Hand-over after the visit to the state civil protection agency

The agency equips local fire brigades with small multirotors for looking over fires and floods. The camera is now bolted to the aircraft and the pictures shake. They need a three-axis brushless camera gimbal to hang under the aircraft. It will be bought by open tender, 2,000 a year. Brigade workshops do their own repairs, so every part must come off with ordinary hand tools.

**Camera**
- 59 mm wide, 41 mm high, 30 mm deep, 90 g, with no mounting thread. It must go on and off without tools, and nothing may scratch it.

**Movement**
- Pan ±90° at 90°/s, roll ±25° at 90°/s, tilt ±90° at 100°/s.

**Aircraft**
- Mounting pad 40 × 54 mm, standing 8 mm proud of the belly, with four M3 threaded holes, 25 mm across by 44 mm fore and aft.
- At any commanded angle, nothing may hang more than 125 mm below the pad, because of the landing legs.
- Mass without camera: 200 g at most.
- Supply: the aircraft's three-cell pack, 11.1 to 12.6 V, through a two-pole JST RCY plug. Flight time allows 4.2 W in normal working.

**Controller**
- The agency keeps spare boards, 50 × 50 mm with 3.1 mm holes on a 45 mm square. These must fit.

**Duty**
- Hard landings of 10 g with the camera on.
- The rotors shake the aircraft at about 100 Hz. No more than a third of that may reach the camera.
- Flown in dry weather, -10 to +40 °C.

**Price**
- The tender ceiling is about €120 delivered. We should aim for a works cost of €75. Price carries most of the marks, and the agency won't pay for tooling separately.

Processes and suppliers are open.

**Design reasoning**

**What landing and hovering ask for**

A 90 g camera weighs 0.9 N, so a 10 g landing puts 9 N on whatever carries it. In steady flight the motors only have to turn the camera, provided it is balanced. Strength is therefore set by the landing, and motor size by balance and inertia.

**Gearless axes round a balanced load**

A geared servo would be cheap, but 0.5° of backlash moves the view 17 cm at 20 m. I drive each axis directly with a slow-wound catalogue outrunner. An inertial sensor on the camera's tray closes the loop, so no encoders are needed.

- Pan: 140 rpm/V gives 0.068 N·m/A, or 0.024 N·m at 0.35 A. About 0.19 kg turns; taken at 35 mm radius that is 2.3 × 10⁻⁴ kg·m², so 90°/s is reached in about 15 ms.
- Roll and tilt: 260 rpm/V gives 0.037 N·m/A, or 0.013 N·m at 0.35 A.

The tilt motor hangs to one side of the roll axis. The camera's centre therefore sits 12.5 mm to the other side, and its 1,125 g·mm roughly cancels the motor and its arm. The tilt axis lies 11 mm ahead of the pan axis, against the roll motor behind. Tray, hanger and sensor stay below the tilt axis: about 260 g·mm, or 2.5 mN·m when looking straight down, a fifth of the motor's rating.

**Arms as short as the swing allows**

The sensor's socket swings 30.3 mm about the tilt axis. With the roll link's face 36.5 mm away, 6.2 mm remains for wires and screw heads.

The same 36.5 mm separates the roll axis from the pan link. At 25° of roll, with the camera tilted so that its edge points at the pan motor, about 3 mm is left. A shorter arm would use that up; a longer one costs ground clearance.

**Ten wires and no slip ring**

Pan is limited to ±90°, so a slip ring would add cost for travel nobody asked for. The wires go through hollow shafts instead. Six motor leads of 0.8 mm and four sensor wires of 1 mm fill 6.2 mm² of the pan shaft's 15.9 mm² (4.5 mm bore). The smaller motor's 3 mm bore has only 7.1 mm², which is why pan gets the larger motor. The sensor cable passes roll and tilt in open loops, and winds through a ferrite ring before the controller.

**Flat plates, two of them used twice**

Cast arms would need fewer screws, but one €10,000 tool adds €5 to each gimbal in the first year. Folded strips are cheap, but too thin to bore for a motor. At €75 and 2,000 a year I choose flat aluminium plates, joined at the corners by screws into their edges.

- Pan link, roll link and hanger: 6061-T6, 2 mm, milled.
- Clamp arms and tray: 6061-T6, 4 mm, milled. An M2.5 thread in the edge leaves 0.75 mm of metal on each side.
- Both clamp arms are the same part, and so are both damper plates. The plates are laser-cut from 1.52 mm 5052-H32 sheet. Each carries a few holes it doesn't use.

In the landing, 9 N acts 37 mm from the hanger's mid-plane. Its window leaves 7.5 × 2 mm: 333 / 5 = 67 MPa, against a yield of about 275 MPa.

All the aluminium plates are tumbled and black anodised.

**A ring that lets the motor slide**

I could screw each motor's bell to its arm, but then balance would depend on the camera's position alone. Instead the arm grips the bell in a split ring, 28 H7 on 28 h6. The steel band is 7.5 mm long and the ring 4 mm, so the motor can slide 3.5 mm before it is pinched. The motor's base, which turns with the next link, is only 27.6 mm across and stays free.

The price is grip. In the landing about 13 N acts 45.5 mm from the roll ring: 0.6 N·m of tilt. An M2.5 screw at 0.08 N·m pulls about 160 N (0.08 / (0.2 × 0.0025)). I estimate that this holds 0.6 N·m at the loosest fit and 1.1 at the closest.

The same moment on bearings 4.6 mm apart gives 130 N each, against a static rating of about 225 N.

**Rubber mounts, with the controller between them**

Two plates 15 mm apart are joined by four hollow silicone dampers on a 65 mm square, buttoned through both plates. About 250 g hangs on them with the camera. At 5 N/mm each, the natural frequency is √(20,000 / 0.25) / 2π = 45 Hz, which passes about a quarter of the shake at 100 Hz. Silicone also stays soft at -10 °C. If the buttons pull out, the gimbal would fall on whoever is below, so a nylon cable tie joins the plates through a tab on the front edge of each. It is left about 3 mm slack, as a 10 g landing stretches the dampers by 25 / 20 = 1.2 mm. It is rated at 80 N and would carry 2.5 N; whether it holds the jerk of the fall is to be tested.

The controller stands in the gap on 5 mm nylon standoffs. Stacked outside, its standoffs, board and plugs would add about 12 mm and use nearly all the ground clearance left. The aircraft's screws need low button heads, which leave 1.6 mm to the motor plugs.

**The tray and its sensor**

A hook-and-loop strap holds the camera, with no tools and no thread. The sensor board sits behind the tray on 0.4 mm PET film, which keeps its bare holes off the metal. Its screw holes are blind, leaving 0.8 mm of floor, so the camera's face stays whole.

**Supply and protection**

Three motors at a peak of 0.9 A draw 2.7 A, so the controller carries a 3 A fuse. The motors' three-way plugs and the sensor's four-way plugs pull off by hand.

**Building and repairing it**

1. Join tray and hanger, fit the tilt motor, then film and sensor. Stick on the linings.
2. Join roll link and clamp arm, and fit the stop screw and the roll motor. Join pan link and clamp arm.
3. Screw the pan motor and standoffs to the lower plate, then the pan arm to the motor.
4. Slide both arm motors into their rings, keep at least 1.5 mm of the stop screw's end beside the pan link's clamp arm, and pinch them.
5. Fit the controller. Thread the wires, latch their contacts into the plugs, and tie them.
6. Pull in the dampers and the aircraft plate.

On the aircraft, the upper plate is screwed to the pad first and the gimbal is then buttoned on and its safety tie closed, with its slack.

**Against the brief**

- Camera size, and fitting without tools: met, by the strap. Round camera, lining and tray it needs 2 × (41 + 30 + 4.5) = 151 mm of its 200 mm.
- No scratches: to be tested. The tray's edges are broken and no screw comes through, but the camera would still rub on anodised metal. Self-adhesive silicone sheet therefore lines the tray, only 0.5 mm thick because it takes some of the 3 mm clearance. On the hanger it is 4 mm thick, as the tilt motor's wires stand 2.8 mm out between the screw heads. The balanced camera's end is 6.5 mm from the hanger, so 2.5 mm is left for shifting it.
- Travel: to be tested. Of about 3 mm at the worst point, the strap can take up to 2 and a 0.5 mm lining on the tray another 0.5. The last 0.5 mm must be checked with a camera strapped on, and the wire loops for their life.
- Speeds: to be tested with wire drag. Without it, pan takes about 15 ms. Roll and tilt turn less than pan's 2.3 × 10⁻⁴ kg·m², so the 13 - 2.5 = 10.5 mN·m left after imbalance brings them to 100°/s within 40 ms.
- 125 mm below the pad: met. The roll axis is 70.5 mm down, and the tray's end adds 38.5 sin 25° + 27.6 cos 25° = 41.3 mm, giving 111.8 mm.
- 200 g: to be weighed. The estimate is 180.5 g, and the thicker rings and the pan and tilt stops, not yet sized, must keep within the other 19.5 g.
- 4.2 W: to be tested. All three motors at 0.35 A would take 3 × 0.35² × 12 = 4.4 W plus the electronics, so the controller is set to 0.25 A per motor in normal working. That takes 3 × 0.25² × 12 = 2.3 W, and the electronics at most 0.1 × 12.6 = 1.3 W. Roll and tilt still have 9 mN·m, against 2.5 mN·m out of balance.
- Pad, controller pattern, supply voltage and plug: met. The upper plate has 3.2 mm holes at 25 × 44 mm, and the dampers stand only 2 mm up beside the 8 mm pad. The standoffs form the 45 mm square, and a 50 mm board's corners clear the dampers by 2 mm even if they are square. The controller's rail is laid out for 11.1 to 12.6 V, and a motor's peak needs 0.9 × 12 = 10.8 V. The two-pole JST RCY plug is rated at 3 A, against 2.8 A with the electronics.
- 10 g landing: missed. A clamp ring at its loosest fit has no margin, and I estimate that more than 0.1 N·m on its screw would bend the jaw for good. Ring and jaw must be thicker, to take a tighter screw; the size is to be worked out, and costs slide and mass.
- A third of the shake at 100 Hz: to be tested. It depends on the silicone grade.
- -10 to +40 °C: to be tested.
- Hand tools: missed in one place, as the power lead is soldered to the controller. Each spare board must have its own lead and plug soldered on before it goes to a brigade, so that board and lead are changed as one. The boards are the agency's, so it has to agree to this. The rest needs three hex keys, two small cross screwdrivers, a 5.5 mm spanner, cutters for the ties and a pin for the plugs' latches. Changing any motor means rethreading wires through the shafts.
- €75, and €120 delivered: not costed. Quotes for 2,000 a year must settle both before we bid. Flat parts, shared plates and arms, catalogue motors, and no encoders or slip ring serve them.

Three more weak spots remain. Pan and tilt have no end stops. Turned on by hand, they would pull at the wires, so each needs a stop just beyond 90°. Roll has one only on the side where the camera would strike the pan motor and be scratched. A bare camera would do so from about 30°, but strap and lining bring contact forward to about 26°. A screw in an ear of the roll link therefore meets the pan link's clamp arm at 25.5°. That leaves only about 0.2 mm, and 0.1 mm at the screw shifts the stop by a quarter of a degree, so it must be checked with a camera strapped on. As drawn, the screw's end overlaps the arm by 3 mm. Sliding the roll motor the 2.8 mm that its ring allows forward would leave 0.2 mm, less than the broken edges, and the stop would miss. The motor may therefore go at most 1.5 mm forward. Nothing is sealed, so it may fly only in the dry weather that the brief names. Without a camera, the unpowered roll arm drops towards its tilt motor; on the aircraft the stop screw catches it at 25.5°.

I haven't yet drawn the thicker rings or the pan and tilt stops into the model that follows, and I won't release it without them and the spare boards' leads.

design.py (build123d, millimetres) builds the pieces and their assembly, and ends with product, the parts list, where each made piece names the folder of its shop programs. Its other words: bodies: what moves as one, the first standing still; joins: how the copies of a body hold; joints: a tree, each at 0 in the pose drawn; cables: drawn only; order: each copy with the way it comes from, and how far; show: about six seconds of the product at work; beside: lies by the product; yearly: how many are made in a year; spec: the ratings, loads, sizes and flows of such a product; drives: what moves each axis; tools: tool points with their payload; tolerances: datums, sizes and fits that matter, by piece. Part 1 of 2:

FILE: design.py
"""Three-axis brushless gimbal for an action camera, standing upside down on its dampers."""
import math
from types import SimpleNamespace

from build123d import *


# ---------------------------------------------------------------- pose
YAW = 59.5  # the yaw link's tail, from +x
ROLL = -49
PITCH = 29  # from level
YAW_LIMIT, ROLL_LIMIT, PITCH_LIMIT = 90, 25, 90  # the controller's, each way from straight ahead and level

# ---------------------------------------------------------------- threads: pitch, tap drill, clearance hole
M2 = SimpleNamespace(d=2, pitch=0.4, drill=1.6, clear=2.2)
M2_5 = SimpleNamespace(d=2.5, pitch=0.45, drill=2.05, clear=2.7)
M3 = SimpleNamespace(d=3, pitch=0.5, drill=2.5, clear=3.2)
DRILL_POINT = 118

# ---------------------------------------------------------------- X plates and dampers
PLATE_T = 1.52
DAMPER_PITCH = 65
EYE_D = 14.6
EYE_HOLE = 8.5
EYE_NECK = 8.5
PLATE_EDGE = 26  # centre to the straight front and rear edges, and to the side shoulders
PLATE_SHOULDER = 17  # along the side, where the notch begins
PLATE_WAIST = 17.5
PLATE_WAIST_HALF = 6.5
PLATE_CORNER_R = 1.5
PLATE_BORE = 8  # the wires leave the yaw shaft here
ROW_Y = 22  # the rows of holes for the aircraft's screws: ISO 7380 button heads without washers, which stay 1.5 clear of the motor plugs
ROW_HOLES = ((7.5, 2.7), (12.5, 3.2))  # from the middle, diameter
ROW_SLOT = (4.2, 3.2)
WINDOW_R = 2.1
WINDOW_TIP = 23.7  # its corners' centres, along the diagonal
WINDOW_ROOT = 12.5  # its inner end, under the motor
WINDOW_RAIL_SIDE, WINDOW_ROW_SIDE = 1.3, 3.4  # its inner corners, either side of the diagonal
TAB_X, TAB_W = 10, 10  # the tab on the front edge, for the safety tie
TAB_HOLE, TAB_END = 29.6, 33  # from the centre; the aircraft's pad ends at 27

DAMPER_FLANGE_T = 2  # each end is buttoned through a plate's eye
DAMPER_STEPS = ((13, 2.5), (15.2, 2.2))  # neck and step: diameter, height
DAMPER_BELLY_D, DAMPER_BELLY_H = 17.2, 5.6
DAMPER_BORE = 6
DAMPER_ROOM = 11.5  # hollow of the belly
DAMPER_EDGE_R = 0.5
SEAM_ARC, SEAM_H = 3, 0.1  # the mould's parting line
PLATE_GAP = DAMPER_BELLY_H + 2 * sum(h for _, h in DAMPER_STEPS)
DAMPER_H = PLATE_GAP + 2 * (PLATE_T + DAMPER_FLANGE_T)

TEETH, POLES = 12, 14
SHOE_T, SLOT_MOUTH = 0.8, 1.2
COAT_T = 0.15  # epoxy on the pack's ends and in its slots, under the wire
AIR_GAP = 0.4
BELL_GAP = 0.3
WAVE_H = 0.4  # the wave washer that preloads the bearings, at its working height
LEAD_IN = 0.3
MAGNET_ARC, MAGNET_OVER = 19, 0.3
COMB_H = 1  # the cap's spigot reaches so far between the magnets
RING_EDGE = 0.2
SHAFT_TIP, SHAFT_EDGE = 0.5, 0.15
YAW_MOTOR = SimpleNamespace(
    name="brushless gimbal motor 2805, 140 rpm/V, 12 ohm, 12 V, hollow shaft 6 x 4.5, preloaded ball bearings, three leads",
    d=35, h=14, base_d=35, base_h=3.2, cap_h=1.6, web_h=2.3, ring_bore=33, stator_d=28, stack=5, stack_z=5, yoke_d=15, tooth_w=2, end_turn=1.1,
    tube_d=12, collar_d=13, tube_h=10.4, pocket=(23, 33, 1.5), shaft_d=6, shaft_bore=4.5, bearing_d=10, bearing_w=3, race_d=7.2, shoulder_d=9,
    recess_d=11.7, recess_h=1.8, clip=SimpleNamespace(t=0.7, groove=5.7, lug=2.7, band=1.3, hole=1.2),
    boss_d=15, boss_h=3.1, thread=M2_5, feet=((8, 0), (-8, 0), (0, 9.5), (0, -9.5)), port_r=13.5, port_angle=135, port_arc=16, channel=(4.5, 1.6))
DISC_PCD = 12  # four screws in each link's disc
DISC_HOLES = [(DISC_PCD / 2 * math.cos(a), DISC_PCD / 2 * math.sin(a)) for a in map(math.radians, range(45, 360, 90))]
CAP_HOLES = [(DISC_PCD / 2, 0), (0, DISC_PCD / 2), (-DISC_PCD / 2, 0), (0, -DISC_PCD / 2)]
ARM_MOTOR = SimpleNamespace(  # the base is smaller than the bell, so that a clamp cannot grip it
    name="brushless gimbal motor 2204, 260 rpm/V, 12 ohm, 12 V, hollow shaft 4 x 3, preloaded ball bearings 684ZZ, bell 28 h6, three leads",
    d=27.99, h=13.3, base_d=27.6, base_h=4, cap_h=1.5, web_h=2.3, ring_bore=26, stator_d=22, stack=4, stack_z=5.4, yoke_d=13, tooth_w=1.6, end_turn=1.1,
    tube_d=10.6, collar_d=11.4, tube_h=10, pocket=(16, 26, 1.5), shaft_d=4, shaft_bore=3, bearing_d=9, bearing_w=4, race_d=5.4, shoulder_d=8,
    recess_d=9.2, recess_h=1.4, clip=SimpleNamespace(t=0.4, groove=3.8, lug=2.2, band=0.9, hole=1),
    boss_d=8, boss_h=2.9, thread=M2, feet=DISC_HOLES, port_r=10.7, port_angle=0, port_arc=30, channel=None)
PORT_W = 3.4  # the leads' window in a base

# ---------------------------------------------------------------- links
LINK_T = 2
LINK_W = 24.5  # discs, flared ends and tray
NECK_W = 18.5
WIRE_HOLE = 5
WIRE_EDGE = 0.4  # chamfer on the side where the wires bend into it
CORNER_PITCH = 15  # the two screws of each corner
INSIDE_R = 1.7
EDGE_BREAK = 0.25  # chamfer round each plate's outline and windows
FLARE = 3.5
YAW_LINK_L = 36.5
YAW_SLOT = (12.5, 30.5, 6)  # from, to, off the middle
SLOT_W = 7
ROLL_LINK_L = 36.5
ROLL_WINDOW = (9.5, 30)
ROLL_FLARE_AT = 23
WINDOW_W = 11
HANGER_WINDOW = (9, 19.3)
HANGER_FLARE_AT = 14
TRAY_DROP = 20.7  # pitch axis to the tray's face, under the camera's lining

ARM_T = 4
ARM_L = 36.5  # ring's centre to the end
ARM_W = 22
ARM_FLARE = (29.5, 32)
RING_D, RING_BORE = 31, 28  # H7 on the bell's h6: at most 0.034 of play, which the pinch screw takes up
ARM_SLOT_OFF = 5.5
ARM_SLOT_FROM = (16, 19.5)  # the plain side, the slit side
ARM_SLOT_TO = 31
JAW_W, SLIT_W = 3, 1.2  # the jaw lies between the slit and the arm's edge
PINCH_AT = 16.5
PINCH_TAP, PINCH_DRILL = 9, 10  # depths from the edge
CORNER_TAP = 4.8
ARM_END_DRILL = 9  # runs out into the slots
ROLL_INSET, PITCH_INSET = 7, 9  # a disc's inner face to its ring; the bells slide in the rings for balance

ROLL_STOP = 25.5  # degrees, where the stop screw meets the upright arm's side
STOP_ALONG, STOP_OFF = 22, ARM_W / 2 + M2_5.d / 2  # the screw's place there, from the roll axis: along the arm, beside its middle
STOP_R = math.hypot(STOP_ALONG, STOP_OFF)
STOP_WAY = -90 - ROLL_STOP - math.degrees(math.atan2(STOP_OFF, STOP_ALONG))  # from the roll link's tail
STOP_EAR_W, STOP_EAR_FROM = 7, 7.5

TRAY_T = 4
TRAY_L = 62
TRAY_CORNER_R = 4
TRAY_WINDOW = (7, 57.5, 10.5)  # from, to, width
STRAP_SLOT = (10.5, 53, 2.5)
STRAP_SLOT_OFF = 10
TRAY_TAP, TRAY_DRILL = 3.7, 4.4
TRAY_LINING_T, HANGER_LINING_T = 0.5, 4  # soft sheet under the camera and at its end, where it stands above the motor's wires
HANGER_LINING_GAP = 16.4  # round the screw heads and wires
SENSOR_TAP, SENSOR_DRILL, SENSOR_POINT = 2.6, 3.2, 180  # flat-bottomed, so that the camera's face stays whole
CAMERA_CG = 36  # from the hanger, for a balanced 59 x 41 mm camera
STRAP_W, STRAP_T, STRAP_L = 20, 1, 200  # goes round camera and tray, between the sensor and the tray's free end
STRAP_CORE, STRAP_TAIL = 6, 12
STRAP_AT = (-6, 53)  # it is supplied rolled up, and lies behind the gimbal until a camera is fitted

# ---------------------------------------------------------------- boards
BOARD_W, BOARD_T, BOARD_R = 50, 1.6, 2.5
BOARD_PITCH = 45
BOARD_HOLE = 3.1
STANDOFF_H, STANDOFF_AF, STANDOFF_DEPTH, STUD_L = 5, 5.5, 4.2, 1.8
PIN_PITCH, PIN_W, PIN_HOLE, PIN_TAIL = 2.54, 0.64, 1, 3
HEADER_LIFT, HEADER_OUT = 3.9, 6
CONTACT_GRIP = 0.02  # a plug on its pins or in its socket
MOTOR_HEADERS = (-13, 0, 13)  # pitch, roll, yaw; on the board, whose x runs against the product's
MOTOR_HEADER_Y = 22.5
MOTOR_PLUG_L = 14
RC_HEADER = (-22.5, 11)
SERIAL_ROW, SPARE_ROWS, FRONT_ROW_Y = -4.5, -14, -22.8  # middles of the empty rows of holes along the front edge
SIDE_ROW = (22.8, -7)  # middle of the empty row for a button and a joystick
USB_AT, USB_NOSE, USB_PEGS = (-20.5, -12.5), 5.3, 4.4
POWER_PADS = ((17, -22.5), (13, -22.5))  # plus, minus
POWER_HOLE = 1.2
SOCKET_W, SOCKET_D, SOCKET_H = 6.8, 4.2, 3.4  # 1.25 mm pitch, four ways
SOCKET_ROOM = (5.6, 2.4, 3.2)
SOCKET_PITCH = 1.25
CONTACT_W, CONTACT_L = 0.35, 2.4
PLUG_BACK = 1.8
SIDE_SOCKET, FRONT_SOCKET = (-24.5, 0), (5, -24.5)  # the middle of each mouth

SENSOR_L, SENSOR_W, SENSOR_T, SENSOR_R = 15.5, 20.5, 1.6, 0.5
INSULATOR_T = 0.4  # clear film between the board's bare holes and the tray
SENSOR_HOLE_X, SENSOR_HOLE_PITCH = 3, 15
SENSOR_AT = 3.7  # its edge, from the hanger
SENSOR_SOCKET_X, SENSOR_ROW_X = 0.5, 14.1

# ---------------------------------------------------------------- wiring
PHASE_D, SIGNAL_D, POWER_D = 0.8, 1, 1.7
TWIST_LAY = 17
TIE_W, TIE_T, TIE_HEAD = 2.5, 0.9, (4.6, 4.6, 3.6)
TIE_AT, TIE_BUNDLE = 24.5, 4.2
SAFETY_OUT, SAFETY_BELOW = 2, 0.8  # the safety tie's slack, beyond the tabs and under the aircraft plate
FERRITE_D, FERRITE_BORE, FERRITE_H = 13.5, 7.5, 5
FERRITE_ALONG = 4.5  # on the edge of the plate's right notch, from the waist
FERRITE_SUNK = 1
FERRITE_RAIL = 5.5
FERRITE_TURNS = (118, 52)
POWER_PLUG_AT, POWER_PLUG_WAY = (-91, -37, 17.4), (-4.5, 9, 14)

# ---------------------------------------------------------------- heights and places worked out from the sizes
Z_MOTOR_PLATE = DAMPER_FLANGE_T + PLATE_T + PLATE_GAP
Z_YAW_MOTOR = Z_MOTOR_PLATE + PLATE_T
Z_YAW_LINK = Z_YAW_MOTOR + YAW_MOTOR.h
Z_ROLL = Z_YAW_LINK + LINK_T + ARM_L
Z_BOARD = Z_MOTOR_PLATE - STANDOFF_H
ROLL_DISC_X = YAW_LINK_L - ARM_T - ROLL_INSET
PITCH_AXIS_X = ROLL_DISC_X - ARM_L
HANGER_Y = ROLL_LINK_L - ARM_T - PITCH_INSET
HANGER_L = TRAY_DROP + TRAY_T
BAR_W = 2 * ARM_SLOT_OFF - SLOT_W
UP = (Align.CENTER, Align.CENTER, Align.MIN)
DOWN = (Align.CENTER, Align.CENTER, Align.MAX)


def square(pitch):
    return [(x * pitch / 2, y * pitch / 2) for x, y in ((-1, -1), (1, -1), (1, 1), (-1, 1))]


def corner_holes(x):
    return [(x, -CORNER_PITCH / 2), (x, CORNER_PITCH / 2)]


def polar(r, angle):
    return r * math.cos(math.radians(angle)), r * math.sin(math.radians(angle))


def turned(points):
    """The solid of revolution about z of (radius, z) points."""
    with BuildPart() as body:
        with BuildSketch(Plane.XZ):
            with BuildLine():
                Polyline(*points, close=True)
            make_face()
        revolve(axis=Axis.Z)
    return body.part


def tapped_hole(thread, tap_depth, drill_depth, angle=DRILL_POINT):
    """A blind tapped hole from z = 0 along +z."""
    point = thread.drill / 2 / math.tan(math.radians(angle / 2))
    return turned([(0, 0), (thread.d / 2, 0), (thread.d / 2, tap_depth), (thread.drill / 2, tap_depth), (thread.drill / 2, drill_depth), (0, drill_depth + point)])


def slot(start, end, width, off=0):
    with BuildSketch() as flat:
        with Locations(((start + end) / 2, off)):
            SlotOverall(end - start, width)
    return flat.sketch


# ================================================================ base
def plate_window():
    """The lightening window in the quarter of +x, +y."""
    centres = [Vector(x, y).rotate(Axis.Z, 45) for x, y in ((WINDOW_TIP, 0), (WINDOW_ROOT, WINDOW_ROW_SIDE), (WINDOW_ROOT, -WINDOW_RAIL_SIDE))]
    with BuildSketch() as window:
        Polygon(*centres, align=None)
        offset(amount=WINDOW_R)
    return window.sketch


def make_x_plate():
    neck = EYE_NECK / math.sqrt(2)
    eye = DAMPER_PITCH / 2
    with BuildPart() as plate:
        with BuildSketch() as flat:
            Polygon((0, 0), (PLATE_WAIST, 0), (PLATE_WAIST, PLATE_WAIST_HALF), (PLATE_EDGE, PLATE_SHOULDER), (PLATE_EDGE, PLATE_EDGE - neck),
                    (eye + neck / 2, eye - neck / 2), (eye - neck / 2, eye + neck / 2), (PLATE_EDGE - neck, PLATE_EDGE), (0, PLATE_EDGE), align=None)
            with Locations((eye, eye)):
                Circle(EYE_D / 2)
            fillet([v for v in flat.vertices() if v.X > 0 and v.Y > 0 and v.X + v.Y < 2 * eye], PLATE_CORNER_R)
            add(plate_window(), mode=Mode.SUBTRACT)
            mirror(about=Plane.YZ)
            mirror(about=Plane.XZ)
            with Locations((TAB_X, -TAB_END)):
                RectangleRounded(TAB_W, TAB_END - PLATE_EDGE + 2 * PLATE_CORNER_R, PLATE_CORNER_R, align=(Align.CENTER, Align.MIN))
            with Locations((TAB_X, -TAB_HOLE)):
                Circle(M3.clear / 2, mode=Mode.SUBTRACT)
            Circle(PLATE_BORE / 2, mode=Mode.SUBTRACT)
            with Locations(*square(DAMPER_PITCH)):
                Circle(EYE_HOLE / 2, mode=Mode.SUBTRACT)
            with Locations(*YAW_MOTOR.feet):
                Circle(M2_5.clear / 2, mode=Mode.SUBTRACT)
            for off, d in ROW_HOLES:
                with GridLocations(2 * off, 2 * ROW_Y, 2, 2):
                    Circle(d / 2, mode=Mode.SUBTRACT)
            with Locations((0, -ROW_Y), (0, ROW_Y)):
                SlotOverall(*ROW_SLOT, rotation=90, mode=Mode.SUBTRACT)
        extrude(amount=PLATE_T)
        with Locations(*square(BOARD_PITCH)):  # M3, for the standoffs
            Hole(M3.d / 2)
    return plate.part


def damper_profile(proud=0):
    """Outside and inside, from one flange's face to the other; proud raises the outside to the parting line, except in the plates' grooves."""
    z, flange = DAMPER_FLANGE_T + PLATE_T, EYE_D / 2 + proud
    outside = [(flange, SEAM_H - proud), (flange, DAMPER_FLANGE_T), (EYE_HOLE / 2, DAMPER_FLANGE_T), (EYE_HOLE / 2, z)]
    for d, h in DAMPER_STEPS:
        outside += [(d / 2 + proud, z - proud * (d > DAMPER_STEPS[0][0])), (d / 2 + proud, z + h - proud)]
        z += h
    outside.append((DAMPER_BELLY_D / 2 + proud, z - proud))
    inside = [(DAMPER_BORE / 2, SEAM_H - proud), (DAMPER_BORE / 2, DAMPER_FLANGE_T + PLATE_T + 1), (DAMPER_ROOM / 2, z)]
    return [half + [(r, DAMPER_H - h) for r, h in half[::-1]] for half in (outside, inside)]


def damper_section(proud=0):
    outside, inside = damper_profile(proud)
    with BuildSketch() as section:
        Polygon(*outside, *inside[::-1], align=None)
        rims = [outside[k] for k in (0, 6, 8, -9, -7, -1)]
        fillet([v for v in section.vertices() if any(math.dist((v.X, v.Y), rim) < 0.01 for rim in rims)], DAMPER_EDGE_R + proud)
    return section.sketch


def make_damper():
    with BuildPart() as damper:
        revolve(Plane.XZ * damper_section(), Axis.Z)
        for side in (0, 180):  # the parting line, down both sides and across the end faces
            revolve(Rot(0, 0, side - SEAM_ARC / 2) * (Plane.YZ * damper_section(SEAM_H)), Axis.Z, SEAM_ARC)
    return damper.part


# ================================================================ motors: z = 0 is the base's mounting face
def bearing_levels(m):
    return m.recess_h, m.tube_h - m.bearing_w


def clip_level(m):
    return m.recess_h - WAVE_H - m.clip.t


def ring_level(m):
    return m.base_h + BELL_GAP


def ring_height(m):
    return m.h - m.cap_h - ring_level(m)


def lead_port(m):
    with BuildSketch() as port:
        with BuildLine(mode=Mode.PRIVATE) as middle:
            CenterArc((0, 0), m.port_r, m.port_angle - m.port_arc / 2, m.port_arc)
        SlotArc(middle.wire(), PORT_W)
    return port.sketch


def motor_base(m):
    lower, upper = bearing_levels(m)
    tube, seat, rim = m.tube_d / 2, m.bearing_d / 2, m.base_d / 2
    inner, outer, floor = m.pocket
    with BuildPart() as base:
        add(turned([(tube, m.tube_h), (tube, m.stack_z), (m.collar_d / 2, m.stack_z), (m.collar_d / 2, m.base_h), (rim, m.base_h), (rim, LEAD_IN), (rim - LEAD_IN, 0),
                    (m.recess_d / 2, 0), (m.recess_d / 2, lower), (seat, lower), (seat, lower + m.bearing_w), (m.shoulder_d / 2, lower + m.bearing_w),
                    (m.shoulder_d / 2, upper), (seat, upper), (seat, m.tube_h)]))
        with BuildSketch(Plane.XY.offset(floor)):  # lightening pocket under the coils
            Circle(outer / 2)
            Circle(inner / 2, mode=Mode.SUBTRACT)
        extrude(amount=m.base_h, mode=Mode.SUBTRACT)
        extrude(lead_port(m), amount=m.base_h, dir=(0, 0, 1), mode=Mode.SUBTRACT)
        with Locations(*m.feet):
            Cylinder(m.thread.d / 2, m.stack_z, align=UP, mode=Mode.SUBTRACT)
        if m.channel:  # wire channel from the shaft to the rim
            with Locations(Rot(0, 0, m.port_angle + 180)):
                Box(m.d, *m.channel, align=(Align.MIN, Align.CENTER, Align.MIN), mode=Mode.SUBTRACT)
    return base.part


def rotor_cap(m):
    """z = 0 is the outer face. The long spigot centres the flux ring; its comb spaces and stops the magnets."""
    spigot, inside, bore = m.ring_bore / 2, m.stator_d / 2 + AIR_GAP, m.shaft_d / 2
    magnets = m.h - m.stack_z - m.stack - MAGNET_OVER
    with BuildPart() as cap:
        add(turned([(bore, 0), (bore, m.boss_h), (m.boss_d / 2, m.boss_h), (m.boss_d / 2, m.web_h), (inside, m.web_h), (inside, magnets + COMB_H), (spigot, magnets + COMB_H),
                    (spigot, m.cap_h), (m.d / 2, m.cap_h), (m.d / 2, LEAD_IN), (m.d / 2 - LEAD_IN, 0)]))
        with Locations((0, 0, magnets)), PolarLocations(0, POLES, start_angle=-MAGNET_ARC):
            Cylinder(m.d / 2, COMB_H, MAGNET_ARC, align=None, mode=Mode.SUBTRACT)
        with Locations(*CAP_HOLES):
            Hole(M2.d / 2)
    return cap.part


def flux_ring(m):
    with BuildPart() as ring:
        Cylinder(m.d / 2, ring_height(m), align=UP)
        chamfer(ring.edges().filter_by(GeomType.CIRCLE), RING_EDGE)
        Hole(m.ring_bore / 2)
    return ring.part


def motor_shaft(m):
    """The cap stops on one side of its collar, the upper bearing on the other."""
    r, bore, collar, groove = m.shaft_d / 2, m.shaft_bore / 2, m.race_d / 2, clip_level(m)
    start, hub = groove - SHAFT_TIP, m.h - m.boss_h
    with BuildPart() as shaft:
        add(turned([(bore, start + SHAFT_EDGE), (bore + SHAFT_EDGE, start), (r - SHAFT_EDGE, start), (r, start + SHAFT_EDGE),
                    (r, groove), (m.clip.groove / 2, groove), (m.clip.groove / 2, groove + m.clip.t), (r, groove + m.clip.t),
                    (r, m.tube_h), (collar, m.tube_h), (collar, hub), (r, hub), (r, m.h), (bore + SHAFT_EDGE, m.h), (bore, m.h - SHAFT_EDGE)]))
    return shaft.part


def stator_outline(m, coat=0):
    """Yoke, teeth and shoes; coat narrows the slots."""
    flank = lambda r: polar(r, 180 / TEETH - math.degrees(math.asin((m.tooth_w / 2 + coat) / r)))
    under_shoe, mouth = m.stator_d / 2 - SHOE_T - coat, SLOT_MOUTH / 2 - coat
    side = [flank(m.yoke_d / 2 + coat), flank(under_shoe - SHOE_T / 2), (under_shoe, mouth), (m.stator_d / 2 + 1, mouth)]
    with BuildSketch() as outline:
        Circle(m.stator_d / 2)
        Circle(m.tube_d / 2, mode=Mode.SUBTRACT)
        with PolarLocations(0, TEETH, start_angle=180 / TEETH):
            Polygon(*[(x, -y) for x, y in side], *side[::-1], align=None, mode=Mode.SUBTRACT)
    return outline.sketch


def stator_pack(m):
    """Interlocked laminations, coated and wound before they go on the base."""
    with BuildPart() as pack:
        extrude(stator_outline(m), amount=m.stack)
    return pack.part


def stator_coat(m):
    with BuildPart() as coat:
        with BuildSketch(Plane.XY.offset(-COAT_T)):
            add(stator_outline(m, COAT_T))
            Circle(m.collar_d / 2 + COAT_T, mode=Mode.SUBTRACT)
        extrude(amount=m.stack + 2 * COAT_T)
        add(stator_pack(m), mode=Mode.SUBTRACT)
    return coat.part


def winding(m):
    """Twelve coils and the ring of their crossovers; z = 0 is the pack's lower face."""
    root, tip = m.yoke_d / 2 + 0.7, m.stator_d / 2 - 1.5 * SHOE_T - 0.5
    width = lambda r: 2 * r * math.tan(math.radians(180 / TEETH)) - 0.3
    with BuildPart(mode=Mode.PRIVATE) as coil:
        for r in (root, tip):
            with BuildSketch(Plane.YZ.offset(r)):
                with Locations((0, m.stack / 2)):
                    RectangleRounded(width(r), m.stack + 2 * m.end_turn, m.end_turn - COAT_T)
        loft()
        with Locations((0, 0, m.stack / 2)):
            Box(m.stator_d, m.tooth_w + 2 * COAT_T, m.stack + 2 * COAT_T, mode=Mode.SUBTRACT)
    with BuildPart() as coils:
        with PolarLocations(0, TEETH):
            add(coil.part)
        with BuildSketch(Plane.XY.offset(-m.end_turn - 0.2)):
            Circle(tip - 0.3)
            Circle(tip - 1.1, mode=Mode.SUBTRACT)
        extrude(amount=0.7)
    return coils.part


def magnet(m):
    with BuildPart() as arc:
        with BuildSketch(Plane.XZ):
            with Locations((m.stator_d / 2 + AIR_GAP, 0)):
                Rectangle((m.ring_bore - m.stator_d) / 2 - AIR_GAP, m.stack + 2 * MAGNET_OVER, align=Align.MIN)
        revolve(axis=Axis.Z, revolution_arc=MAGNET_ARC)
    return arc.part


def bearing_inner(m):
    with BuildPart() as ring:
        Cylinder(m.race_d / 2, m.bearing_w, align=UP)
        Hole(m.shaft_d / 2)
    return ring.part


def bearing_outer(m):
    """The outer ring with its shields."""
    shield, rim, edge, w = m.race_d / 2 + 0.04, m.shoulder_d / 2, 0.15, m.bearing_w
    with BuildPart() as ring:
        add(turned([(shield, edge), (rim, edge), (rim, 0), (m.bearing_d / 2 - edge, 0), (m.bearing_d / 2, edge), (m.bearing_d / 2, w - edge), (m.bearing_d / 2 - edge, w), (rim, w), (rim, w - edge), (shield, w - edge)]))
    return ring.part


def wave_washer(m):
    with BuildPart() as ring:
        Cylinder(m.race_d / 2, WAVE_H, align=UP)
        Hole(m.shaft_d / 2)
    return ring.part


def circlip(m):
    """DIN 471."""
    c, gap, wide = m.clip, 0.7, 1.6
    inner, across = c.groove / 2, (gap + wide) / 2
    with BuildPart() as ring:
        with BuildSketch():
            with Locations((0, 0.2 * c.band)):
                Circle(inner + 0.8 * c.band)
            with Locations((-across, -0.6 * inner), (across, -0.6 * inner)):
                Rectangle(wide, inner + c.lug, align=(Align.CENTER, Align.MAX))
            Circle(inner + c.lug, mode=Mode.INTERSECT)
            Circle(inner, mode=Mode.SUBTRACT)
            Rectangle(gap, inner + 2 * c.lug, align=(Align.CENTER, Align.MAX), mode=Mode.SUBTRACT)
            down = math.sqrt((inner + c.lug - c.hole) ** 2 - across**2)
            with Locations((-across, -down), (across, -down)):
                Circle(c.hole / 2, mode=Mode.SUBTRACT)
        extrude(amount=c.t)
    return ring.part


# ================================================================ links: the motor's axis is z, the tail runs along +x
def flared_outline(disc_d, neck_w, flare_from, flare_to, length):
    with BuildSketch() as outline:
        side = [(0, neck_w / 2), (flare_from, neck_w / 2), (flare_to, LINK_W / 2), (length, LINK_W / 2)]
        Polygon(*[(x, -y) for x, y in side], *side[::-1], align=None)
        Circle(disc_d / 2)
        fillet([v for v in outline.vertices() if abs(abs(v.Y) - neck_w / 2) < 0.01], INSIDE_R)
    return outline.sketch


def face_edges(plate, side):
    """The edges of a plate's lower (0) or upper (-1) face."""
    return plate.faces().sort_by(Axis.Z)[side].edges()


def windowed_link(length, flare_at, window):
    with BuildPart() as link:
        with BuildSketch():
            add(flared_outline(LINK_W, NECK_W, flare_at, flare_at + FLARE, length))
            with Locations((sum(window) / 2, 0)):
                RectangleRounded(window[1] - window[0], WINDOW_W, INSIDE_R, mode=Mode.SUBTRACT)
        extrude(amount=LINK_T)
        chamfer(face_edges(link, 0), EDGE_BREAK)
        with Locations(Rot(180, 0, 0)):
            CounterSinkHole(WIRE_HOLE / 2, WIRE_HOLE / 2 + WIRE_EDGE, counter_sink_angle=90)
        with Locations(*DISC_HOLES):
            Hole(M2.clear / 2)
        with Locations(*corner_holes(length - ARM_T / 2)):
            Hole(M2_5.clear / 2)
    return link.part


STOP_HOLE = polar(STOP_R, STOP_WAY)


def make_roll_link():
    with BuildPart() as link:
        add(windowed_link(ROLL_LINK_L, ROLL_FLARE_AT, ROLL_WINDOW))
        extrude(Rot(0, 0, STOP_WAY) * slot(STOP_EAR_FROM, STOP_R + STOP_EAR_W / 2, STOP_EAR_W), amount=LINK_T)
        with Locations(STOP_HOLE):  # M2.5, for the stop screw
            Hole(M2_5.d / 2)
    return link.part


def make_hanger():
    return windowed_link(HANGER_L, HANGER_FLARE_AT, HANGER_WINDOW)


def make_yaw_link():
    start, end, off = YAW_SLOT
    with BuildPart() as link:
        with BuildSketch():
            Circle(LINK_W / 2)
            Rectangle(YAW_LINK_L, LINK_W, align=(Align.MIN, Align.CENTER))
            add([slot(start, end, SLOT_W, side * off) for side in (-1, 1)], mode=Mode.SUBTRACT)
        extrude(amount=LINK_T)
        chamfer(face_edges(link, -1), EDGE_BREAK)
        with Locations((0, 0, LINK_T)):
            CounterSinkHole(WIRE_HOLE / 2, WIRE_HOLE / 2 + WIRE_EDGE, counter_sink_angle=90)
        with Locations(*CAP_HOLES):
            Hole(M2.clear / 2)
        with Locations(*corner_holes(YAW_LINK_L - ARM_T / 2)):
            Hole(M2_5.clear / 2)
    return link.part


SLIT_Y = JAW_W + SLIT_W / 2 - ARM_W / 2


def make_clamp_arm():
    with BuildPart() as arm:
        with BuildSketch():
            add(flared_outline(RING_D, ARM_W, *ARM_FLARE, ARM_L))
            add([slot(start, ARM_SLOT_TO, SLOT_W, side * ARM_SLOT_OFF) for start, side in zip(ARM_SLOT_FROM, (1, -1))], mode=Mode.SUBTRACT)
        extrude(amount=ARM_T)
        chamfer(face_edges(arm, 0), EDGE_BREAK)
        with Locations(Rot(180, 0, 0)):  # the bore, with a lead-in for the bell
            CounterSinkHole(RING_BORE / 2, RING_BORE / 2 + LEAD_IN, counter_sink_angle=90)
        with Locations((0, SLIT_Y)):  # the slit, from the bore into the short slot
            Box(ARM_SLOT_FROM[1] + SLOT_W / 2, SLIT_W, ARM_T, align=(Align.MIN, Align.CENTER, Align.MIN), mode=Mode.SUBTRACT)
        with Locations(Plane((PINCH_AT, -ARM_W / 2, ARM_T / 2), z_dir=(0, 1, 0))):
            add(tapped_hole(M2_5, PINCH_TAP, PINCH_DRILL), mode=Mode.SUBTRACT)
            Cylinder(M2_5.clear / 2, ARM_W / 2 + SLIT_Y, align=UP, mode=Mode.SUBTRACT)
        with Locations(*[Plane((x, y, ARM_T / 2), z_dir=(-1, 0, 0)) for x, y in corner_holes(ARM_L)]):
            add(tapped_hole(M2_5, CORNER_TAP, ARM_END_DRILL), mode=Mode.SUBTRACT)
    return arm.part


SENSOR_HOLES = [(SENSOR_HOLE_X, side * SENSOR_HOLE_PITCH / 2) for side in (-1, 1)]
SENSOR_SCREWS = [(SENSOR_AT + x, y) for x, y in SENSOR_HOLES]


def tray_outline():
    with BuildSketch() as flat:
        Rectangle(TRAY_L, LINK_W, align=(Align.MIN, Align.CENTER))
        fillet(flat.vertices().group_by(Axis.X)[-1], TRAY_CORNER_R)
        add(slot(*TRAY_WINDOW), mode=Mode.SUBTRACT)
        add([slot(*STRAP_SLOT, side * STRAP_SLOT_OFF) for side in (-1, 1)], mode=Mode.SUBTRACT)
    return flat.sketch


def make_tray_lining():
    """It begins where the hanger's lining ends."""
    with BuildPart() as lining:
        with BuildSketch():
            add(tray_outline())
            Rectangle(HANGER_LINING_T, LINK_W, align=(Align.MIN, Align.CENTER), mode=Mode.SUBTRACT)
        extrude(amount=-TRAY_LINING_T)
    return lining.part


def make_hanger_lining():
    """A horseshoe round the motor's screws and wires, open towards the tray."""
    with BuildPart() as lining:
        with BuildSketch():
            Circle(LINK_W / 2)
            add(slot(-HANGER_LINING_GAP / 2, LINK_W, HANGER_LINING_GAP), mode=Mode.SUBTRACT)
        extrude(amount=-HANGER_LINING_T)
    return lining.part


def make_tray():
    """x runs from the hanger; the camera's lining lies on z = 0."""
    with BuildPart() as tray:
        extrude(tray_outline(), amount=TRAY_T)
        chamfer(face_edges(tray, 0), EDGE_BREAK)
        with Locations(*[Plane((x, y, TRAY_T), z_dir=(0, 0, -1)) for x, y in SENSOR_SCREWS]):
            add(tapped_hole(M2, SENSOR_TAP, SENSOR_DRILL, SENSOR_POINT), mode=Mode.SUBTRACT)
        with Locations(*[Plane((x, y, TRAY_T / 2), z_dir=(1, 0, 0)) for x, y in corner_holes(0)]):
            add(tapped_hole(M2_5, TRAY_TAP, TRAY_DRILL), mode=Mode.SUBTRACT)
    return tray.part


# ================================================================ boards: the chips stand on the top face
def pin_row(count):
    return [(k - (count - 1) / 2) * PIN_PITCH for k in range(count)]


MOTOR_PINS = [[(x + off, MOTOR_HEADER_Y) for off in pin_row(3)] for x in MOTOR_HEADERS]
RECEIVER_PINS = [(RC_HEADER[0] + row * PIN_PITCH, RC_HEADER[1] + off) for off in pin_row(4) for row in (0, 1)]
SERIAL_PINS = [(SERIAL_ROW - off, FRONT_ROW_Y) for off in pin_row(3)]
SPARE_PINS = [(SPARE_ROWS - off, FRONT_ROW_Y + row * PIN_PITCH) for off in pin_row(4) for row in (0, 1)]
SIDE_PINS = [(SIDE_ROW[0], SIDE_ROW[1] - off) for off in pin_row(5)]
SENSOR_PINS = [(SENSOR_ROW_X, off) for off in pin_row(8)]


def make_controller_board():
    with BuildPart() as board:
        with BuildSketch():
            RectangleRounded(BOARD_W, BOARD_W, BOARD_R)
        extrude(amount=BOARD_T)
        with Locations(*square(BOARD_PITCH)):
            Hole(BOARD_HOLE / 2)
        with Locations(*sum(MOTOR_PINS, []), *RECEIVER_PINS, *SERIAL_PINS, *SPARE_PINS, *SIDE_PINS, *[(USB_AT[0], USB_AT[1] + side * USB_PEGS / 2) for side in (-1, 1)]):
            Hole(PIN_HOLE / 2)
        with Locations(*POWER_PADS):
            Hole(POWER_HOLE / 2)
    return board.part


def sensor_outline():
    with BuildSketch() as outline:
        RectangleRounded(SENSOR_L, SENSOR_W, SENSOR_R, align=(Align.MIN, Align.CENTER))
        with Locations(*SENSOR_HOLES):
            Circle(M2.clear / 2, mode=Mode.SUBTRACT)
    return outline.sketch


def make_sensor_board():
    with BuildPart() as board:
        extrude(sensor_outline(), amount=SENSOR_T)
        with Locations(*SENSOR_PINS):
            Hole(PIN_HOLE / 2)
    return board.part


def make_sensor_insulator():
    with BuildPart() as film:
        extrude(sensor_outline(), amount=INSULATOR_T)
    return film.part


# ================================================================ bought parts
def button_screw(thread, length, head_d, head_h, key):
    with BuildPart() as screw:
        with BuildSketch(Plane.XZ):
            with BuildLine():
                Polyline((0.42 * head_d / 2, head_h), (0, head_h), (0, -length), (thread.drill / 2, -length), (thread.d / 2, 0.25 - length), (thread.d / 2, 0), (head_d / 2, 0), (head_d / 2, 0.15 * head_h))
                RadiusArc((head_d / 2, 0.15 * head_h), (0.42 * head_d / 2, head_h), -0.55 * head_d)
            make_face()
        revolve(axis=Axis.Z)
        with BuildSketch(Plane.XY.offset(head_h)):
            RegularPolygon(key / 2, 6, major_radius=False)
        extrude(amount=-0.75 * head_h, mode=Mode.SUBTRACT)
    return screw.part


def pan_screw(thread, length, head_d, head_h):
    with BuildPart() as screw:
        Cylinder(head_d / 2, head_h, align=UP)
        fillet(screw.edges().sort_by(Axis.Z)[-1], 0.5 * head_h)
        Cylinder(thread.d / 2, length, align=DOWN)
        with Locations(Pos(0, 0, head_h), Pos(0, 0, head_h) * Rot(0, 0, 90)):
            Box(0.5 * head_d, 0.12 * head_d, 0.6 * head_h, align=DOWN, mode=Mode.SUBTRACT)
    return screw.part


def make_standoff():
    """z = 0 bears on the board; the 6 mm stud is trimmed just above the plate."""
    with BuildPart() as post:
        with BuildSketch():
            RegularPolygon(STANDOFF_AF / 2, 6, major_radius=False)
        extrude(amount=STANDOFF_H)
        Cylinder(M3.d / 2, STANDOFF_H + STUD_L, align=UP)
        Cylinder(M3.d / 2, STANDOFF_DEPTH, align=UP, mode=Mode.SUBTRACT)
    return post.part


def header_pins(count, rows):
    """Angled pins that point to +y; z = 0 is the board's top."""
    with BuildPart() as pins:
        for row in range(rows):
            lift = HEADER_LIFT if rows == 1 else (row + 0.5) * PIN_PITCH
            reach = HEADER_OUT + (PIN_PITCH / 2 if rows == 1 else 1.5 * PIN_PITCH) + row * PIN_PITCH
            with Locations(*[(x, -row * PIN_PITCH, lift + PIN_W / 2) for x in pin_row(count)]):
                Box(PIN_W, PIN_W, lift + PIN_W / 2 + PIN_TAIL, align=DOWN)
                Box(PIN_W, reach, PIN_W, align=(Align.CENTER, Align.MIN, Align.MAX))
    return pins.part


def make_motor_header():
    with BuildPart() as header:
        Box(3 * PIN_PITCH, PIN_PITCH, PIN_PITCH, align=UP)
        add(header_pins(3, 1))
    return header.part


def make_receiver_pins():
    with BuildPart() as pins:
        add(header_pins(4, 2))
        with Locations((0, PIN_PITCH, PIN_PITCH)):
            Box(3 * PIN_PITCH + PIN_W, PIN_W, PIN_PITCH + PIN_W)
    return pins.part


def make_receiver_bar():
    with BuildPart() as bar:
        with Locations((0, PIN_PITCH, 0)):
            Box(4 * PIN_PITCH, PIN_PITCH, 2 * PIN_PITCH, align=UP)
        add(make_receiver_pins(), mode=Mode.SUBTRACT)
    return bar.part


def make_motor_plug():
    """Its mouth is at y = 0, the wires leave at +y."""
    with BuildPart() as plug:
        Box(3 * PIN_PITCH, MOTOR_PLUG_L, PIN_PITCH, align=(Align.CENTER, Align.MIN, Align.CENTER))
        with Locations(*[(x, 0, 0) for x in pin_row(3)]):
            Box(PIN_W - CONTACT_GRIP, HEADER_OUT + 0.5, PIN_W - CONTACT_GRIP, align=(Align.CENTER, Align.MIN, Align.CENTER), mode=Mode.SUBTRACT)
            with Locations((0, MOTOR_PLUG_L, 0)):
                Box(1.7, 2, 1.7, align=(Align.CENTER, Align.MAX, Align.CENTER), mode=Mode.SUBTRACT)
            with Locations((0, MOTOR_PLUG_L / 2, PIN_PITCH / 2)):  # the window of each contact's latch
                Box(1.6, 3, 0.5, align=DOWN, mode=Mode.SUBTRACT)
    return plug.part


def socket_contacts():
    with BuildPart() as pins:
        with Locations((0, -SOCKET_ROOM[2], SOCKET_H / 2)), GridLocations(SOCKET_PITCH, 0, 4, 1):
            Box(CONTACT_W, CONTACT_L, 2 * CONTACT_W, align=(Align.CENTER, Align.MIN, Align.CENTER))
    return pins.part


def make_sensor_socket():
    """Its mouth is at y = 0 and faces +y; z = 0 is the board."""
    wide, high, deep = SOCKET_ROOM
    with BuildPart() as socket:
        Box(SOCKET_W, SOCKET_D, SOCKET_H, align=(Align.CENTER, Align.MAX, Align.MIN))
        with Locations((0, 0, SOCKET_H / 2)):
            Box(wide, deep, high, align=(Align.CENTER, Align.MAX, Align.CENTER), mode=Mode.SUBTRACT)
        add(socket_contacts())
    return socket.part


def make_sensor_plug():
    wide, high, deep = SOCKET_ROOM
    with BuildPart() as plug:
        with Locations((0, 0, SOCKET_H / 2)):
            Box(wide + CONTACT_GRIP, deep, high + CONTACT_GRIP, align=(Align.CENTER, Align.MAX, Align.CENTER))
            Box(SOCKET_W, PLUG_BACK, SOCKET_H - 0.4, align=(Align.CENTER, Align.MIN, Align.CENTER))
        add(socket_contacts(), mode=Mode.SUBTRACT)
    return plug.part


def make_usb_socket():
    """Mini-B; its mouth faces +y."""
    with BuildPart() as socket:
        with BuildSketch(Plane.XZ.offset(-USB_NOSE)) as shell:
            side = [(3.3, 0), (3.3, 1.6), (3.85, 2.3), (3.85, 3.9)]
            Polygon(*side, *[(-x, z) for x, z in side[::-1]], align=None)
        extrude(amount=9)
        extrude(offset(shell.sketch, -0.4, kind=Kind.INTERSECTION, mode=Mode.PRIVATE), amount=6, dir=(0, -1, 0), mode=Mode.SUBTRACT)
        with Locations((0, USB_NOSE - 4, 2.3)):
            Box(5, 6, 1.3)
        with Locations((0, USB_NOSE - 2.5, 1.65)), GridLocations(0.8, 0, 5, 1):  # the contacts' grooves in the tongue
            Box(0.45, 3, 0.8, align=UP, mode=Mode.SUBTRACT)
        with Locations((0, USB_NOSE - 3.2, 3.9)), GridLocations(4, 0, 2, 1):  # the shell's two spring windows
            Box(1, 3.6, 0.4, align=DOWN, mode=Mode.SUBTRACT)
    return socket.part


def make_power_plug():
    """JST RCY; the wires enter at z = 0."""
    with BuildPart() as plug:
        Box(5.4, 3, 9, align=UP)
        with Locations((0, 0, 9)):
            Box(6.6, 4.2, 10, align=UP)
        fillet(plug.edges().filter_by(Axis.Z), 0.4)
        with Locations((0, 0, 11)):
            Box(5.4, 3, 8, align=UP, mode=Mode.SUBTRACT)
        with GridLocations(2.5, 0, 2, 1):
            Box(2, 2, 2, align=UP, mode=Mode.SUBTRACT)
        with BuildSketch(Plane.XZ.offset(2.1)):  # the wedge on its face
            Polygon((0, 13), (2, 18.5), (-2, 18.5), align=None)
        extrude(amount=0.3)
    return plug.part


def make_camera_strap():
    r = math.sqrt(STRAP_CORE**2 / 4 + (STRAP_L - STRAP_TAIL) * STRAP_T / math.pi)
    with BuildPart() as strap:
        with BuildSketch(Plane.YZ):
            Rectangle(STRAP_TAIL, STRAP_T, align=(Align.MAX, Align.MIN))
            with Locations((0, r)):
                Circle(r)
                Circle(STRAP_CORE / 2, mode=Mode.SUBTRACT)
        extrude(amount=STRAP_W / 2, both=True)
    return strap.part


def make_ferrite_ring():
    with BuildPart() as ring:
        Cylinder(FERRITE_D / 2, FERRITE_H, align=UP)
        Hole(FERRITE_BORE / 2)
        fillet(ring.edges().filter_by(GeomType.CIRCLE), 0.9)
    return ring.part


def cable_tie(loop, head):
    """A tie drawn round the sketch loop, with its head at the place head."""
    with BuildPart() as tie:
        with BuildSketch():
            add(loop)
            offset(amount=TIE_T)
        extrude(amount=TIE_W / 2, both=True)
        with BuildPart(head, mode=Mode.PRIVATE) as block:
            Box(*TIE_HEAD, align=UP)
            fillet(block.edges(), 0.7)
        add(block.part)
        extrude(loop, amount=max(TIE_HEAD), both=True, mode=Mode.SUBTRACT)
    return tie.part


def make_arm_tie():
    """Round an arm's middle bar and the wires behind it; x across the arm, y through it."""
    r = BAR_W / 2 + 0.6
    front = math.sqrt(r**2 - BAR_W**2 / 4) - r
    with BuildSketch() as loop:
        with Locations((0, (front + ARM_T + TIE_BUNDLE) / 2)):
            SlotOverall(ARM_T + TIE_BUNDLE - front, 2 * r, rotation=90)
    return cable_tie(loop.sketch, Plane((r, ARM_T + TIE_BUNDLE - r + 0.8, 0), (0, 1, 0), (1, 0, 0)))


def make_ferrite_tie():
    """Round the plate's rail and the ring's wall; x from the plate's edge to the ring's centre, y up from the plate."""
    wall, top = (FERRITE_D - FERRITE_BORE) / 2 + 0.25, FERRITE_H - FERRITE_SUNK
    with BuildSketch() as loop:
        Polygon((-FERRITE_RAIL, -PLATE_T), (wall, -PLATE_T), (wall, top), (0, top), (-FERRITE_RAIL, 0.3), align=None)
    slope = Vector(FERRITE_RAIL, top - 0.3).normalized()
    return cable_tie(loop.sketch, Plane(Vector(-FERRITE_RAIL, 0.3) + slope * 4.2, slope, slope.rotate(Axis.Z, 90)))


def make_safety_tie():
    """Slack round both plates' tabs; x forward from their holes, y from the aircraft plate's outer face to the motor plate's."""
    inner, outer, top = TIE_T / 2, TAB_END - TAB_HOLE + SAFETY_OUT, Z_YAW_MOTOR - DAMPER_FLANGE_T
    with BuildSketch() as loop:
        with Locations((inner, -SAFETY_BELOW)):
            Rectangle(outer - inner, top + SAFETY_BELOW, align=Align.MIN)
    return cable_tie(loop.sketch, Plane((outer, top / 2, 0), (0, 1, 0), (1, 0, 0)))


# ================================================================ places
def frame(origin, x, z):
    return Location(Plane(origin, x, z))


FLIP = Rot(180, 0, 0)
WORLD = Pos(0, 0, 0)
YAW_FRAME = Rot(0, 0, YAW)
ROLL_FRAME = YAW_FRAME * Pos(0, 0, Z_ROLL) * Rot(ROLL, 0, 0)
PITCH_FRAME = ROLL_FRAME * Pos(PITCH_AXIS_X, 0, 0) * Rot(0, PITCH, 0)
AT_YAW_LINK = YAW_FRAME * Pos(0, 0, Z_YAW_LINK)
AT_UPRIGHT = YAW_FRAME * frame((YAW_LINK_L - ARM_T, 0, Z_ROLL), (0, 0, -1), (1, 0, 0))
AT_ROLL_LINK = ROLL_FRAME * frame((ROLL_DISC_X, 0, 0), (0, 1, 0), (1, 0, 0))
AT_SIDE_ARM = ROLL_FRAME * frame((PITCH_AXIS_X, ROLL_LINK_L - ARM_T, 0), (1, 0, 0), (0, 1, 0))
AT_HANGER = PITCH_FRAME * frame((0, HANGER_Y, 0), (0, 0, 1), (0, 1, 0))
AT_TRAY = PITCH_FRAME * frame((0, HANGER_Y, TRAY_DROP), (0, -1, 0), (0, 0, 1))
AT_INSULATOR = AT_TRAY * Pos(SENSOR_AT, 0, TRAY_T)
AT_SENSOR = AT_INSULATOR * Pos(0, 0, INSULATOR_T)
AT_BOARD = Pos(0, 0, Z_BOARD) * Rot(0, 180, 0)
AT_YAW_MOTOR = Pos(0, 0, Z_YAW_MOTOR)
AT_YAW_BELL = AT_YAW_MOTOR * YAW_FRAME
AT_ARM_MOTORS = [AT_ROLL_LINK * Pos(0, 0, LINK_T), AT_HANGER * Pos(0, 0, LINK_T)]
AT_ARM_BELLS = [AT_UPRIGHT * Pos(0, 0, LINK_T - ROLL_INSET), AT_SIDE_ARM * Pos(0, 0, LINK_T - PITCH_INSET)]
AT_MOTOR_HEADERS = [AT_BOARD * Pos(x, MOTOR_HEADER_Y, BOARD_T) for x in MOTOR_HEADERS]
AT_MOTOR_PLUGS = [at * Pos(0, PIN_PITCH / 2, HEADER_LIFT) for at in AT_MOTOR_HEADERS]
AT_RECEIVER_HEADER = AT_BOARD * Pos(*RC_HEADER, BOARD_T) * Rot(0, 0, 90)
AT_SOCKETS = [AT_BOARD * Pos(*SIDE_SOCKET) * Rot(0, 0, -90) * FLIP, AT_SENSOR * Pos(SENSOR_SOCKET_X, 0, SENSOR_T) * Rot(0, 0, 90), AT_BOARD * Pos(*FRONT_SOCKET) * FLIP]
NOTCH_WAY = Vector(PLATE_EDGE - PLATE_WAIST, PLATE_WAIST_HALF - PLATE_SHOULDER).normalized()
AT_FERRITE_TIE = frame(Vector(PLATE_WAIST, -PLATE_WAIST_HALF, Z_YAW_MOTOR) + NOTCH_WAY * FERRITE_ALONG, NOTCH_WAY.rotate(Axis.Z, 90), NOTCH_WAY)
AT_FERRITE = Pos((AT_FERRITE_TIE * Pos(FERRITE_D / 2, -FERRITE_SUNK)).position)
AT_SAFETY_TIE = frame((TAB_X, -TAB_HOLE, DAMPER_FLANGE_T), (0, -1, 0), (-1, 0, 0))
AT_POWER_PLUG = frame(POWER_PLUG_AT, Vector(POWER_PLUG_WAY).cross(Vector(0.4, -1, 0.4)), POWER_PLUG_WAY)


def magnet_places(at, m):
    return [at * Pos(0, 0, m.stack_z - MAGNET_OVER) * Rot(0, 0, k * 360 / POLES) for k in range(POLES)]


def point(at, *xyz):
    return [round(v, 3) for v in (at * Pos(*xyz)).position]


def way(at, *xyz):
    return [round(v, 5) for v in (at * Pos(*xyz)).position - at.position]


if __name__ == "__main__":
    big, small = YAW_MOTOR, ARM_MOTOR
    x_plate, damper, clamp_arm, standoff = make_x_plate(), make_damper(), make_clamp_arm(), make_standoff()
    yaw_magnet, yaw_inner, yaw_outer = magnet(big), bearing_inner(big), bearing_outer(big)
    arm_base, arm_pack, arm_coat, arm_coils, arm_outer = motor_base(small), stator_pack(small), stator_coat(small), winding(small), bearing_outer(small)
    arm_cap, arm_ring, arm_magnet, arm_shaft = rotor_cap(small), flux_ring(small), magnet(small), motor_shaft(small)
    arm_inner, arm_wave, arm_clip = bearing_inner(small), wave_washer(small), circlip(small)
    disc_screw = button_screw(M2, 5, 3.8, 1.1, 1.3)
    foot_screw, short_screw, corner_screw, pinch_screw, stop_screw = (button_screw(M2_5, length, 4.7, 1.4, 1.5) for length in (4, 5, 6, 8, 10))
    board_screw, sensor_screw = pan_screw(M3, 5, 5.6, 2.4), pan_screw(M2, 4, 4, 1.6)
    motor_header, motor_plug, socket, sensor_plug, arm_tie = make_motor_header(), make_motor_plug(), make_sensor_socket(), make_sensor_plug(), make_arm_tie()
    assembly = Compound(children=[
        Pos(0, 0, Z_MOTOR_PLATE) * x_plate,  # X plate-1
        Pos(0, 0, DAMPER_FLANGE_T) * x_plate,  # X plate-2
        *[Pos(x, y) * damper for x, y in square(DAMPER_PITCH)],  # Damper
        AT_YAW_MOTOR * motor_base(big),  # Yaw motor base-1
        AT_YAW_MOTOR * Pos(0, 0, big.stack_z) * stator_pack(big),  # Yaw stator pack-1
        AT_YAW_MOTOR * Pos(0, 0, big.stack_z) * stator_coat(big),  # Yaw stator insulation-1
        AT_YAW_MOTOR * Pos(0, 0, big.stack_z) * winding(big),  # Yaw stator winding-1
        *[AT_YAW_MOTOR * Pos(0, 0, z) * yaw_outer for z in bearing_levels(big)],  # Yaw bearing outer ring
        *[AT_YAW_BELL * Pos(0, 0, z) * yaw_inner for z in bearing_levels(big)],  # Yaw bearing inner ring
        AT_YAW_BELL * Pos(0, 0, big.h) * FLIP * rotor_cap(big),  # Yaw rotor cap-1
        AT_YAW_BELL * Pos(0, 0, ring_level(big)) * flux_ring(big),  # Yaw rotor flux ring-1
        *[at * yaw_magnet for at in magnet_places(AT_YAW_BELL, big)],  # Yaw rotor magnet
        AT_YAW_BELL * motor_shaft(big),  # Yaw shaft-1
        AT_YAW_BELL * Pos(0, 0, big.recess_h - WAVE_H) * wave_washer(big),  # Yaw wave washer-1
        AT_YAW_BELL * Pos(0, 0, clip_level(big)) * circlip(big),  # Yaw circlip-1
        *[at * arm_base for at in AT_ARM_MOTORS],  # Arm motor base

        *[at * Pos(0, 0, small.stack_z) * arm_pack for at in AT_ARM_MOTORS],  # Arm stator pack
        *[at * Pos(0, 0, small.stack_z) * arm_coat for at in AT_ARM_MOTORS],  # Arm stator insulation
        *[at * Pos(0, 0, small.stack_z) * arm_coils for at in AT_ARM_MOTORS],  # Arm stator winding
        *[at * Pos(0, 0, z) * arm_outer for at in AT_ARM_MOTORS for z in bearing_levels(small)],  # Arm bearing outer ring
        *[at * Pos(0, 0, z) * arm_inner for at in AT_ARM_BELLS for z in bearing_levels(small)],  # Arm bearing inner ring
        *[at * Pos(0, 0, small.h) * FLIP * arm_cap for at in AT_ARM_BELLS],  # Arm rotor cap
        *[at * Pos(0, 0, ring_level(small)) * arm_ring for at in AT_ARM_BELLS],  # Arm rotor flux ring
        *[at * arm_magnet for bell in AT_ARM_BELLS for at in magnet_places(bell, small)],  # Arm rotor magnet
        *[at * arm_shaft for at in AT_ARM_BELLS],  # Arm motor shaft
        *[at * Pos(0, 0, small.recess_h - WAVE_H) * arm_wave for at in AT_ARM_BELLS],  # Arm motor wave washer
        *[at * Pos(0, 0, clip_level(small)) * arm_clip for at in AT_ARM_BELLS],  # Arm motor circlip
        AT_YAW_LINK * make_yaw_link(),  # Yaw link-1
        *[at * clamp_arm for at in (AT_UPRIGHT, AT_SIDE_ARM)],  # Clamp arm
        AT_ROLL_LINK * make_roll_link(),  # Roll link-1
        AT_HANGER * make_hanger(),  # Hanger-1
        AT_TRAY * make_tray(),  # Camera tray-1
        AT_TRAY * make_tray_lining(),  # Tray lining-1
        AT_HANGER * make_hanger_lining(),  # Hanger lining-1
        *[Pos(x, y, Z_MOTOR_PLATE) * FLIP * foot_screw for x, y in big.feet],  # Foot screw with thread lock
        *[AT_YAW_LINK * Pos(x, y, LINK_T) * disc_screw for x, y in CAP_HOLES],  # Disc screw with thread lock
        *[at * Pos(x, y) * FLIP * disc_screw for at in (AT_ROLL_LINK, AT_HANGER) for x, y in DISC_HOLES],  # Disc screw with thread lock
        *[AT_YAW_LINK * Pos(x, y) * FLIP * corner_screw for x, y in corner_holes(YAW_LINK_L - ARM_T / 2)],  # Corner screw with thread lock
        *[AT_ROLL_LINK * Pos(x, y, LINK_T) * corner_screw for x, y in corner_holes(ROLL_LINK_L - ARM_T / 2)],  # Corner screw with thread lock
        *[AT_HANGER * Pos(x, y, LINK_T) * short_screw for x, y in corner_holes(HANGER_L - TRAY_T / 2)],  # Short screw with thread lock
        *[at * Pos(PINCH_AT, -ARM_W / 2, ARM_T / 2) * Rot(90, 0, 0) * pinch_screw for at in (AT_UPRIGHT, AT_SIDE_ARM)],  # Pinch screw with thread lock
        AT_ROLL_LINK * Pos(*STOP_HOLE) * FLIP * stop_screw,  # Stop screw with thread lock-1
        AT_BOARD * make_controller_board(),  # Controller board-1
        *[Pos(x, y, Z_BOARD) * standoff for x, y in square(BOARD_PITCH)],  # Standoff
        *[AT_BOARD * Pos(x, y, BOARD_T) * board_screw for x, y in square(BOARD_PITCH)],  # Board screw
        *[at * motor_header for at in AT_MOTOR_HEADERS],  # Motor header
        *[at * motor_plug for at in AT_MOTOR_PLUGS],  # Motor plug
        AT_RECEIVER_HEADER * make_receiver_bar(),  # Receiver header bar-1
        AT_RECEIVER_HEADER * make_receiver_pins(),  # Receiver header pins-1
        AT_BOARD * Pos(*USB_AT, BOARD_T) * Rot(0, 0, 90) * make_usb_socket(),  # USB socket-1
        *[at * socket for at in AT_SOCKETS],  # Sensor socket
        *[at * sensor_plug for at in AT_SOCKETS[:2]],  # Sensor plug
        AT_SENSOR * make_sensor_board(),  # Sensor board-1
        AT_INSULATOR * make_sensor_insulator(),  # Sensor insulator-1
        *[AT_SENSOR * Pos(x, y, SENSOR_T) * sensor_screw for x, y in SENSOR_HOLES],  # Sensor screw with thread lock
        *[at * frame((TIE_AT, 0, 0), (0, 1, 0), (1, 0, 0)) * arm_tie for at in (AT_UPRIGHT, AT_SIDE_ARM)],  # Arm tie
        AT_FERRITE * make_ferrite_ring(),  # Ferrite ring-1
        AT_FERRITE_TIE * make_ferrite_tie(),  # Ferrite tie-1
        AT_SAFETY_TIE * make_safety_tie(),  # Safety tie-1
        AT_POWER_PLUG * make_power_plug(),  # Power plug-1
        Pos(*STRAP_AT) * make_camera_strap(),  # Camera strap-1
    ])


# ================================================================ product
def copies(name, *numbers):
    return [f"{name}-{k}" for k in numbers]


def run(name, count, index=0):
    return copies(name, *range(index * count + 1, (index + 1) * count + 1))


def motor_copies(size, index):
    """The copies of one motor: size is Yaw or Arm."""
    k, stem = index + 1, "Yaw" if size == "Yaw" else "Arm motor"
    c = SimpleNamespace(coils=f"{size} stator winding-{k}", ring=f"{size} rotor flux ring-{k}")
    c.stator = [f"{size} motor base-{k}", f"{size} stator pack-{k}", f"{size} stator insulation-{k}", c.coils, *run(f"{size} bearing outer ring", 2, index)]
    c.rotor = [f"{size} rotor cap-{k}", c.ring, *run(f"{size} rotor magnet", POLES, index), f"{stem} shaft-{k}", f"{stem} wave washer-{k}", f"{stem} circlip-{k}",
               *run(f"{size} bearing inner ring", 2, index)]
    c.whole = c.stator + c.rotor
    return c


def put(names, direction=None, travel=20, **more):
    step = {"put": [names] if isinstance(names, str) else names, **more}
    return {**step, "from": direction, "travel": travel} if direction else step


def group(name, *steps):
    return {"group": name, "steps": list(steps)}


def threaded(thread, male, start, end, at=(0, 0)):
    return {"male": male, "d": thread.d, "pitch": thread.pitch, "from": [*at, start], "to": [*at, end]}


def made(folder, material="aluminium 6061-T6", finish="black anodised", **more):
    return {"folder": folder, "material": material, "finish": finish, **more}


def bought(name, material, finish, grams=None, **more):
    return {"bought": name, "material": material, "finish": finish, **({"grams": grams} if grams else {}), **more}
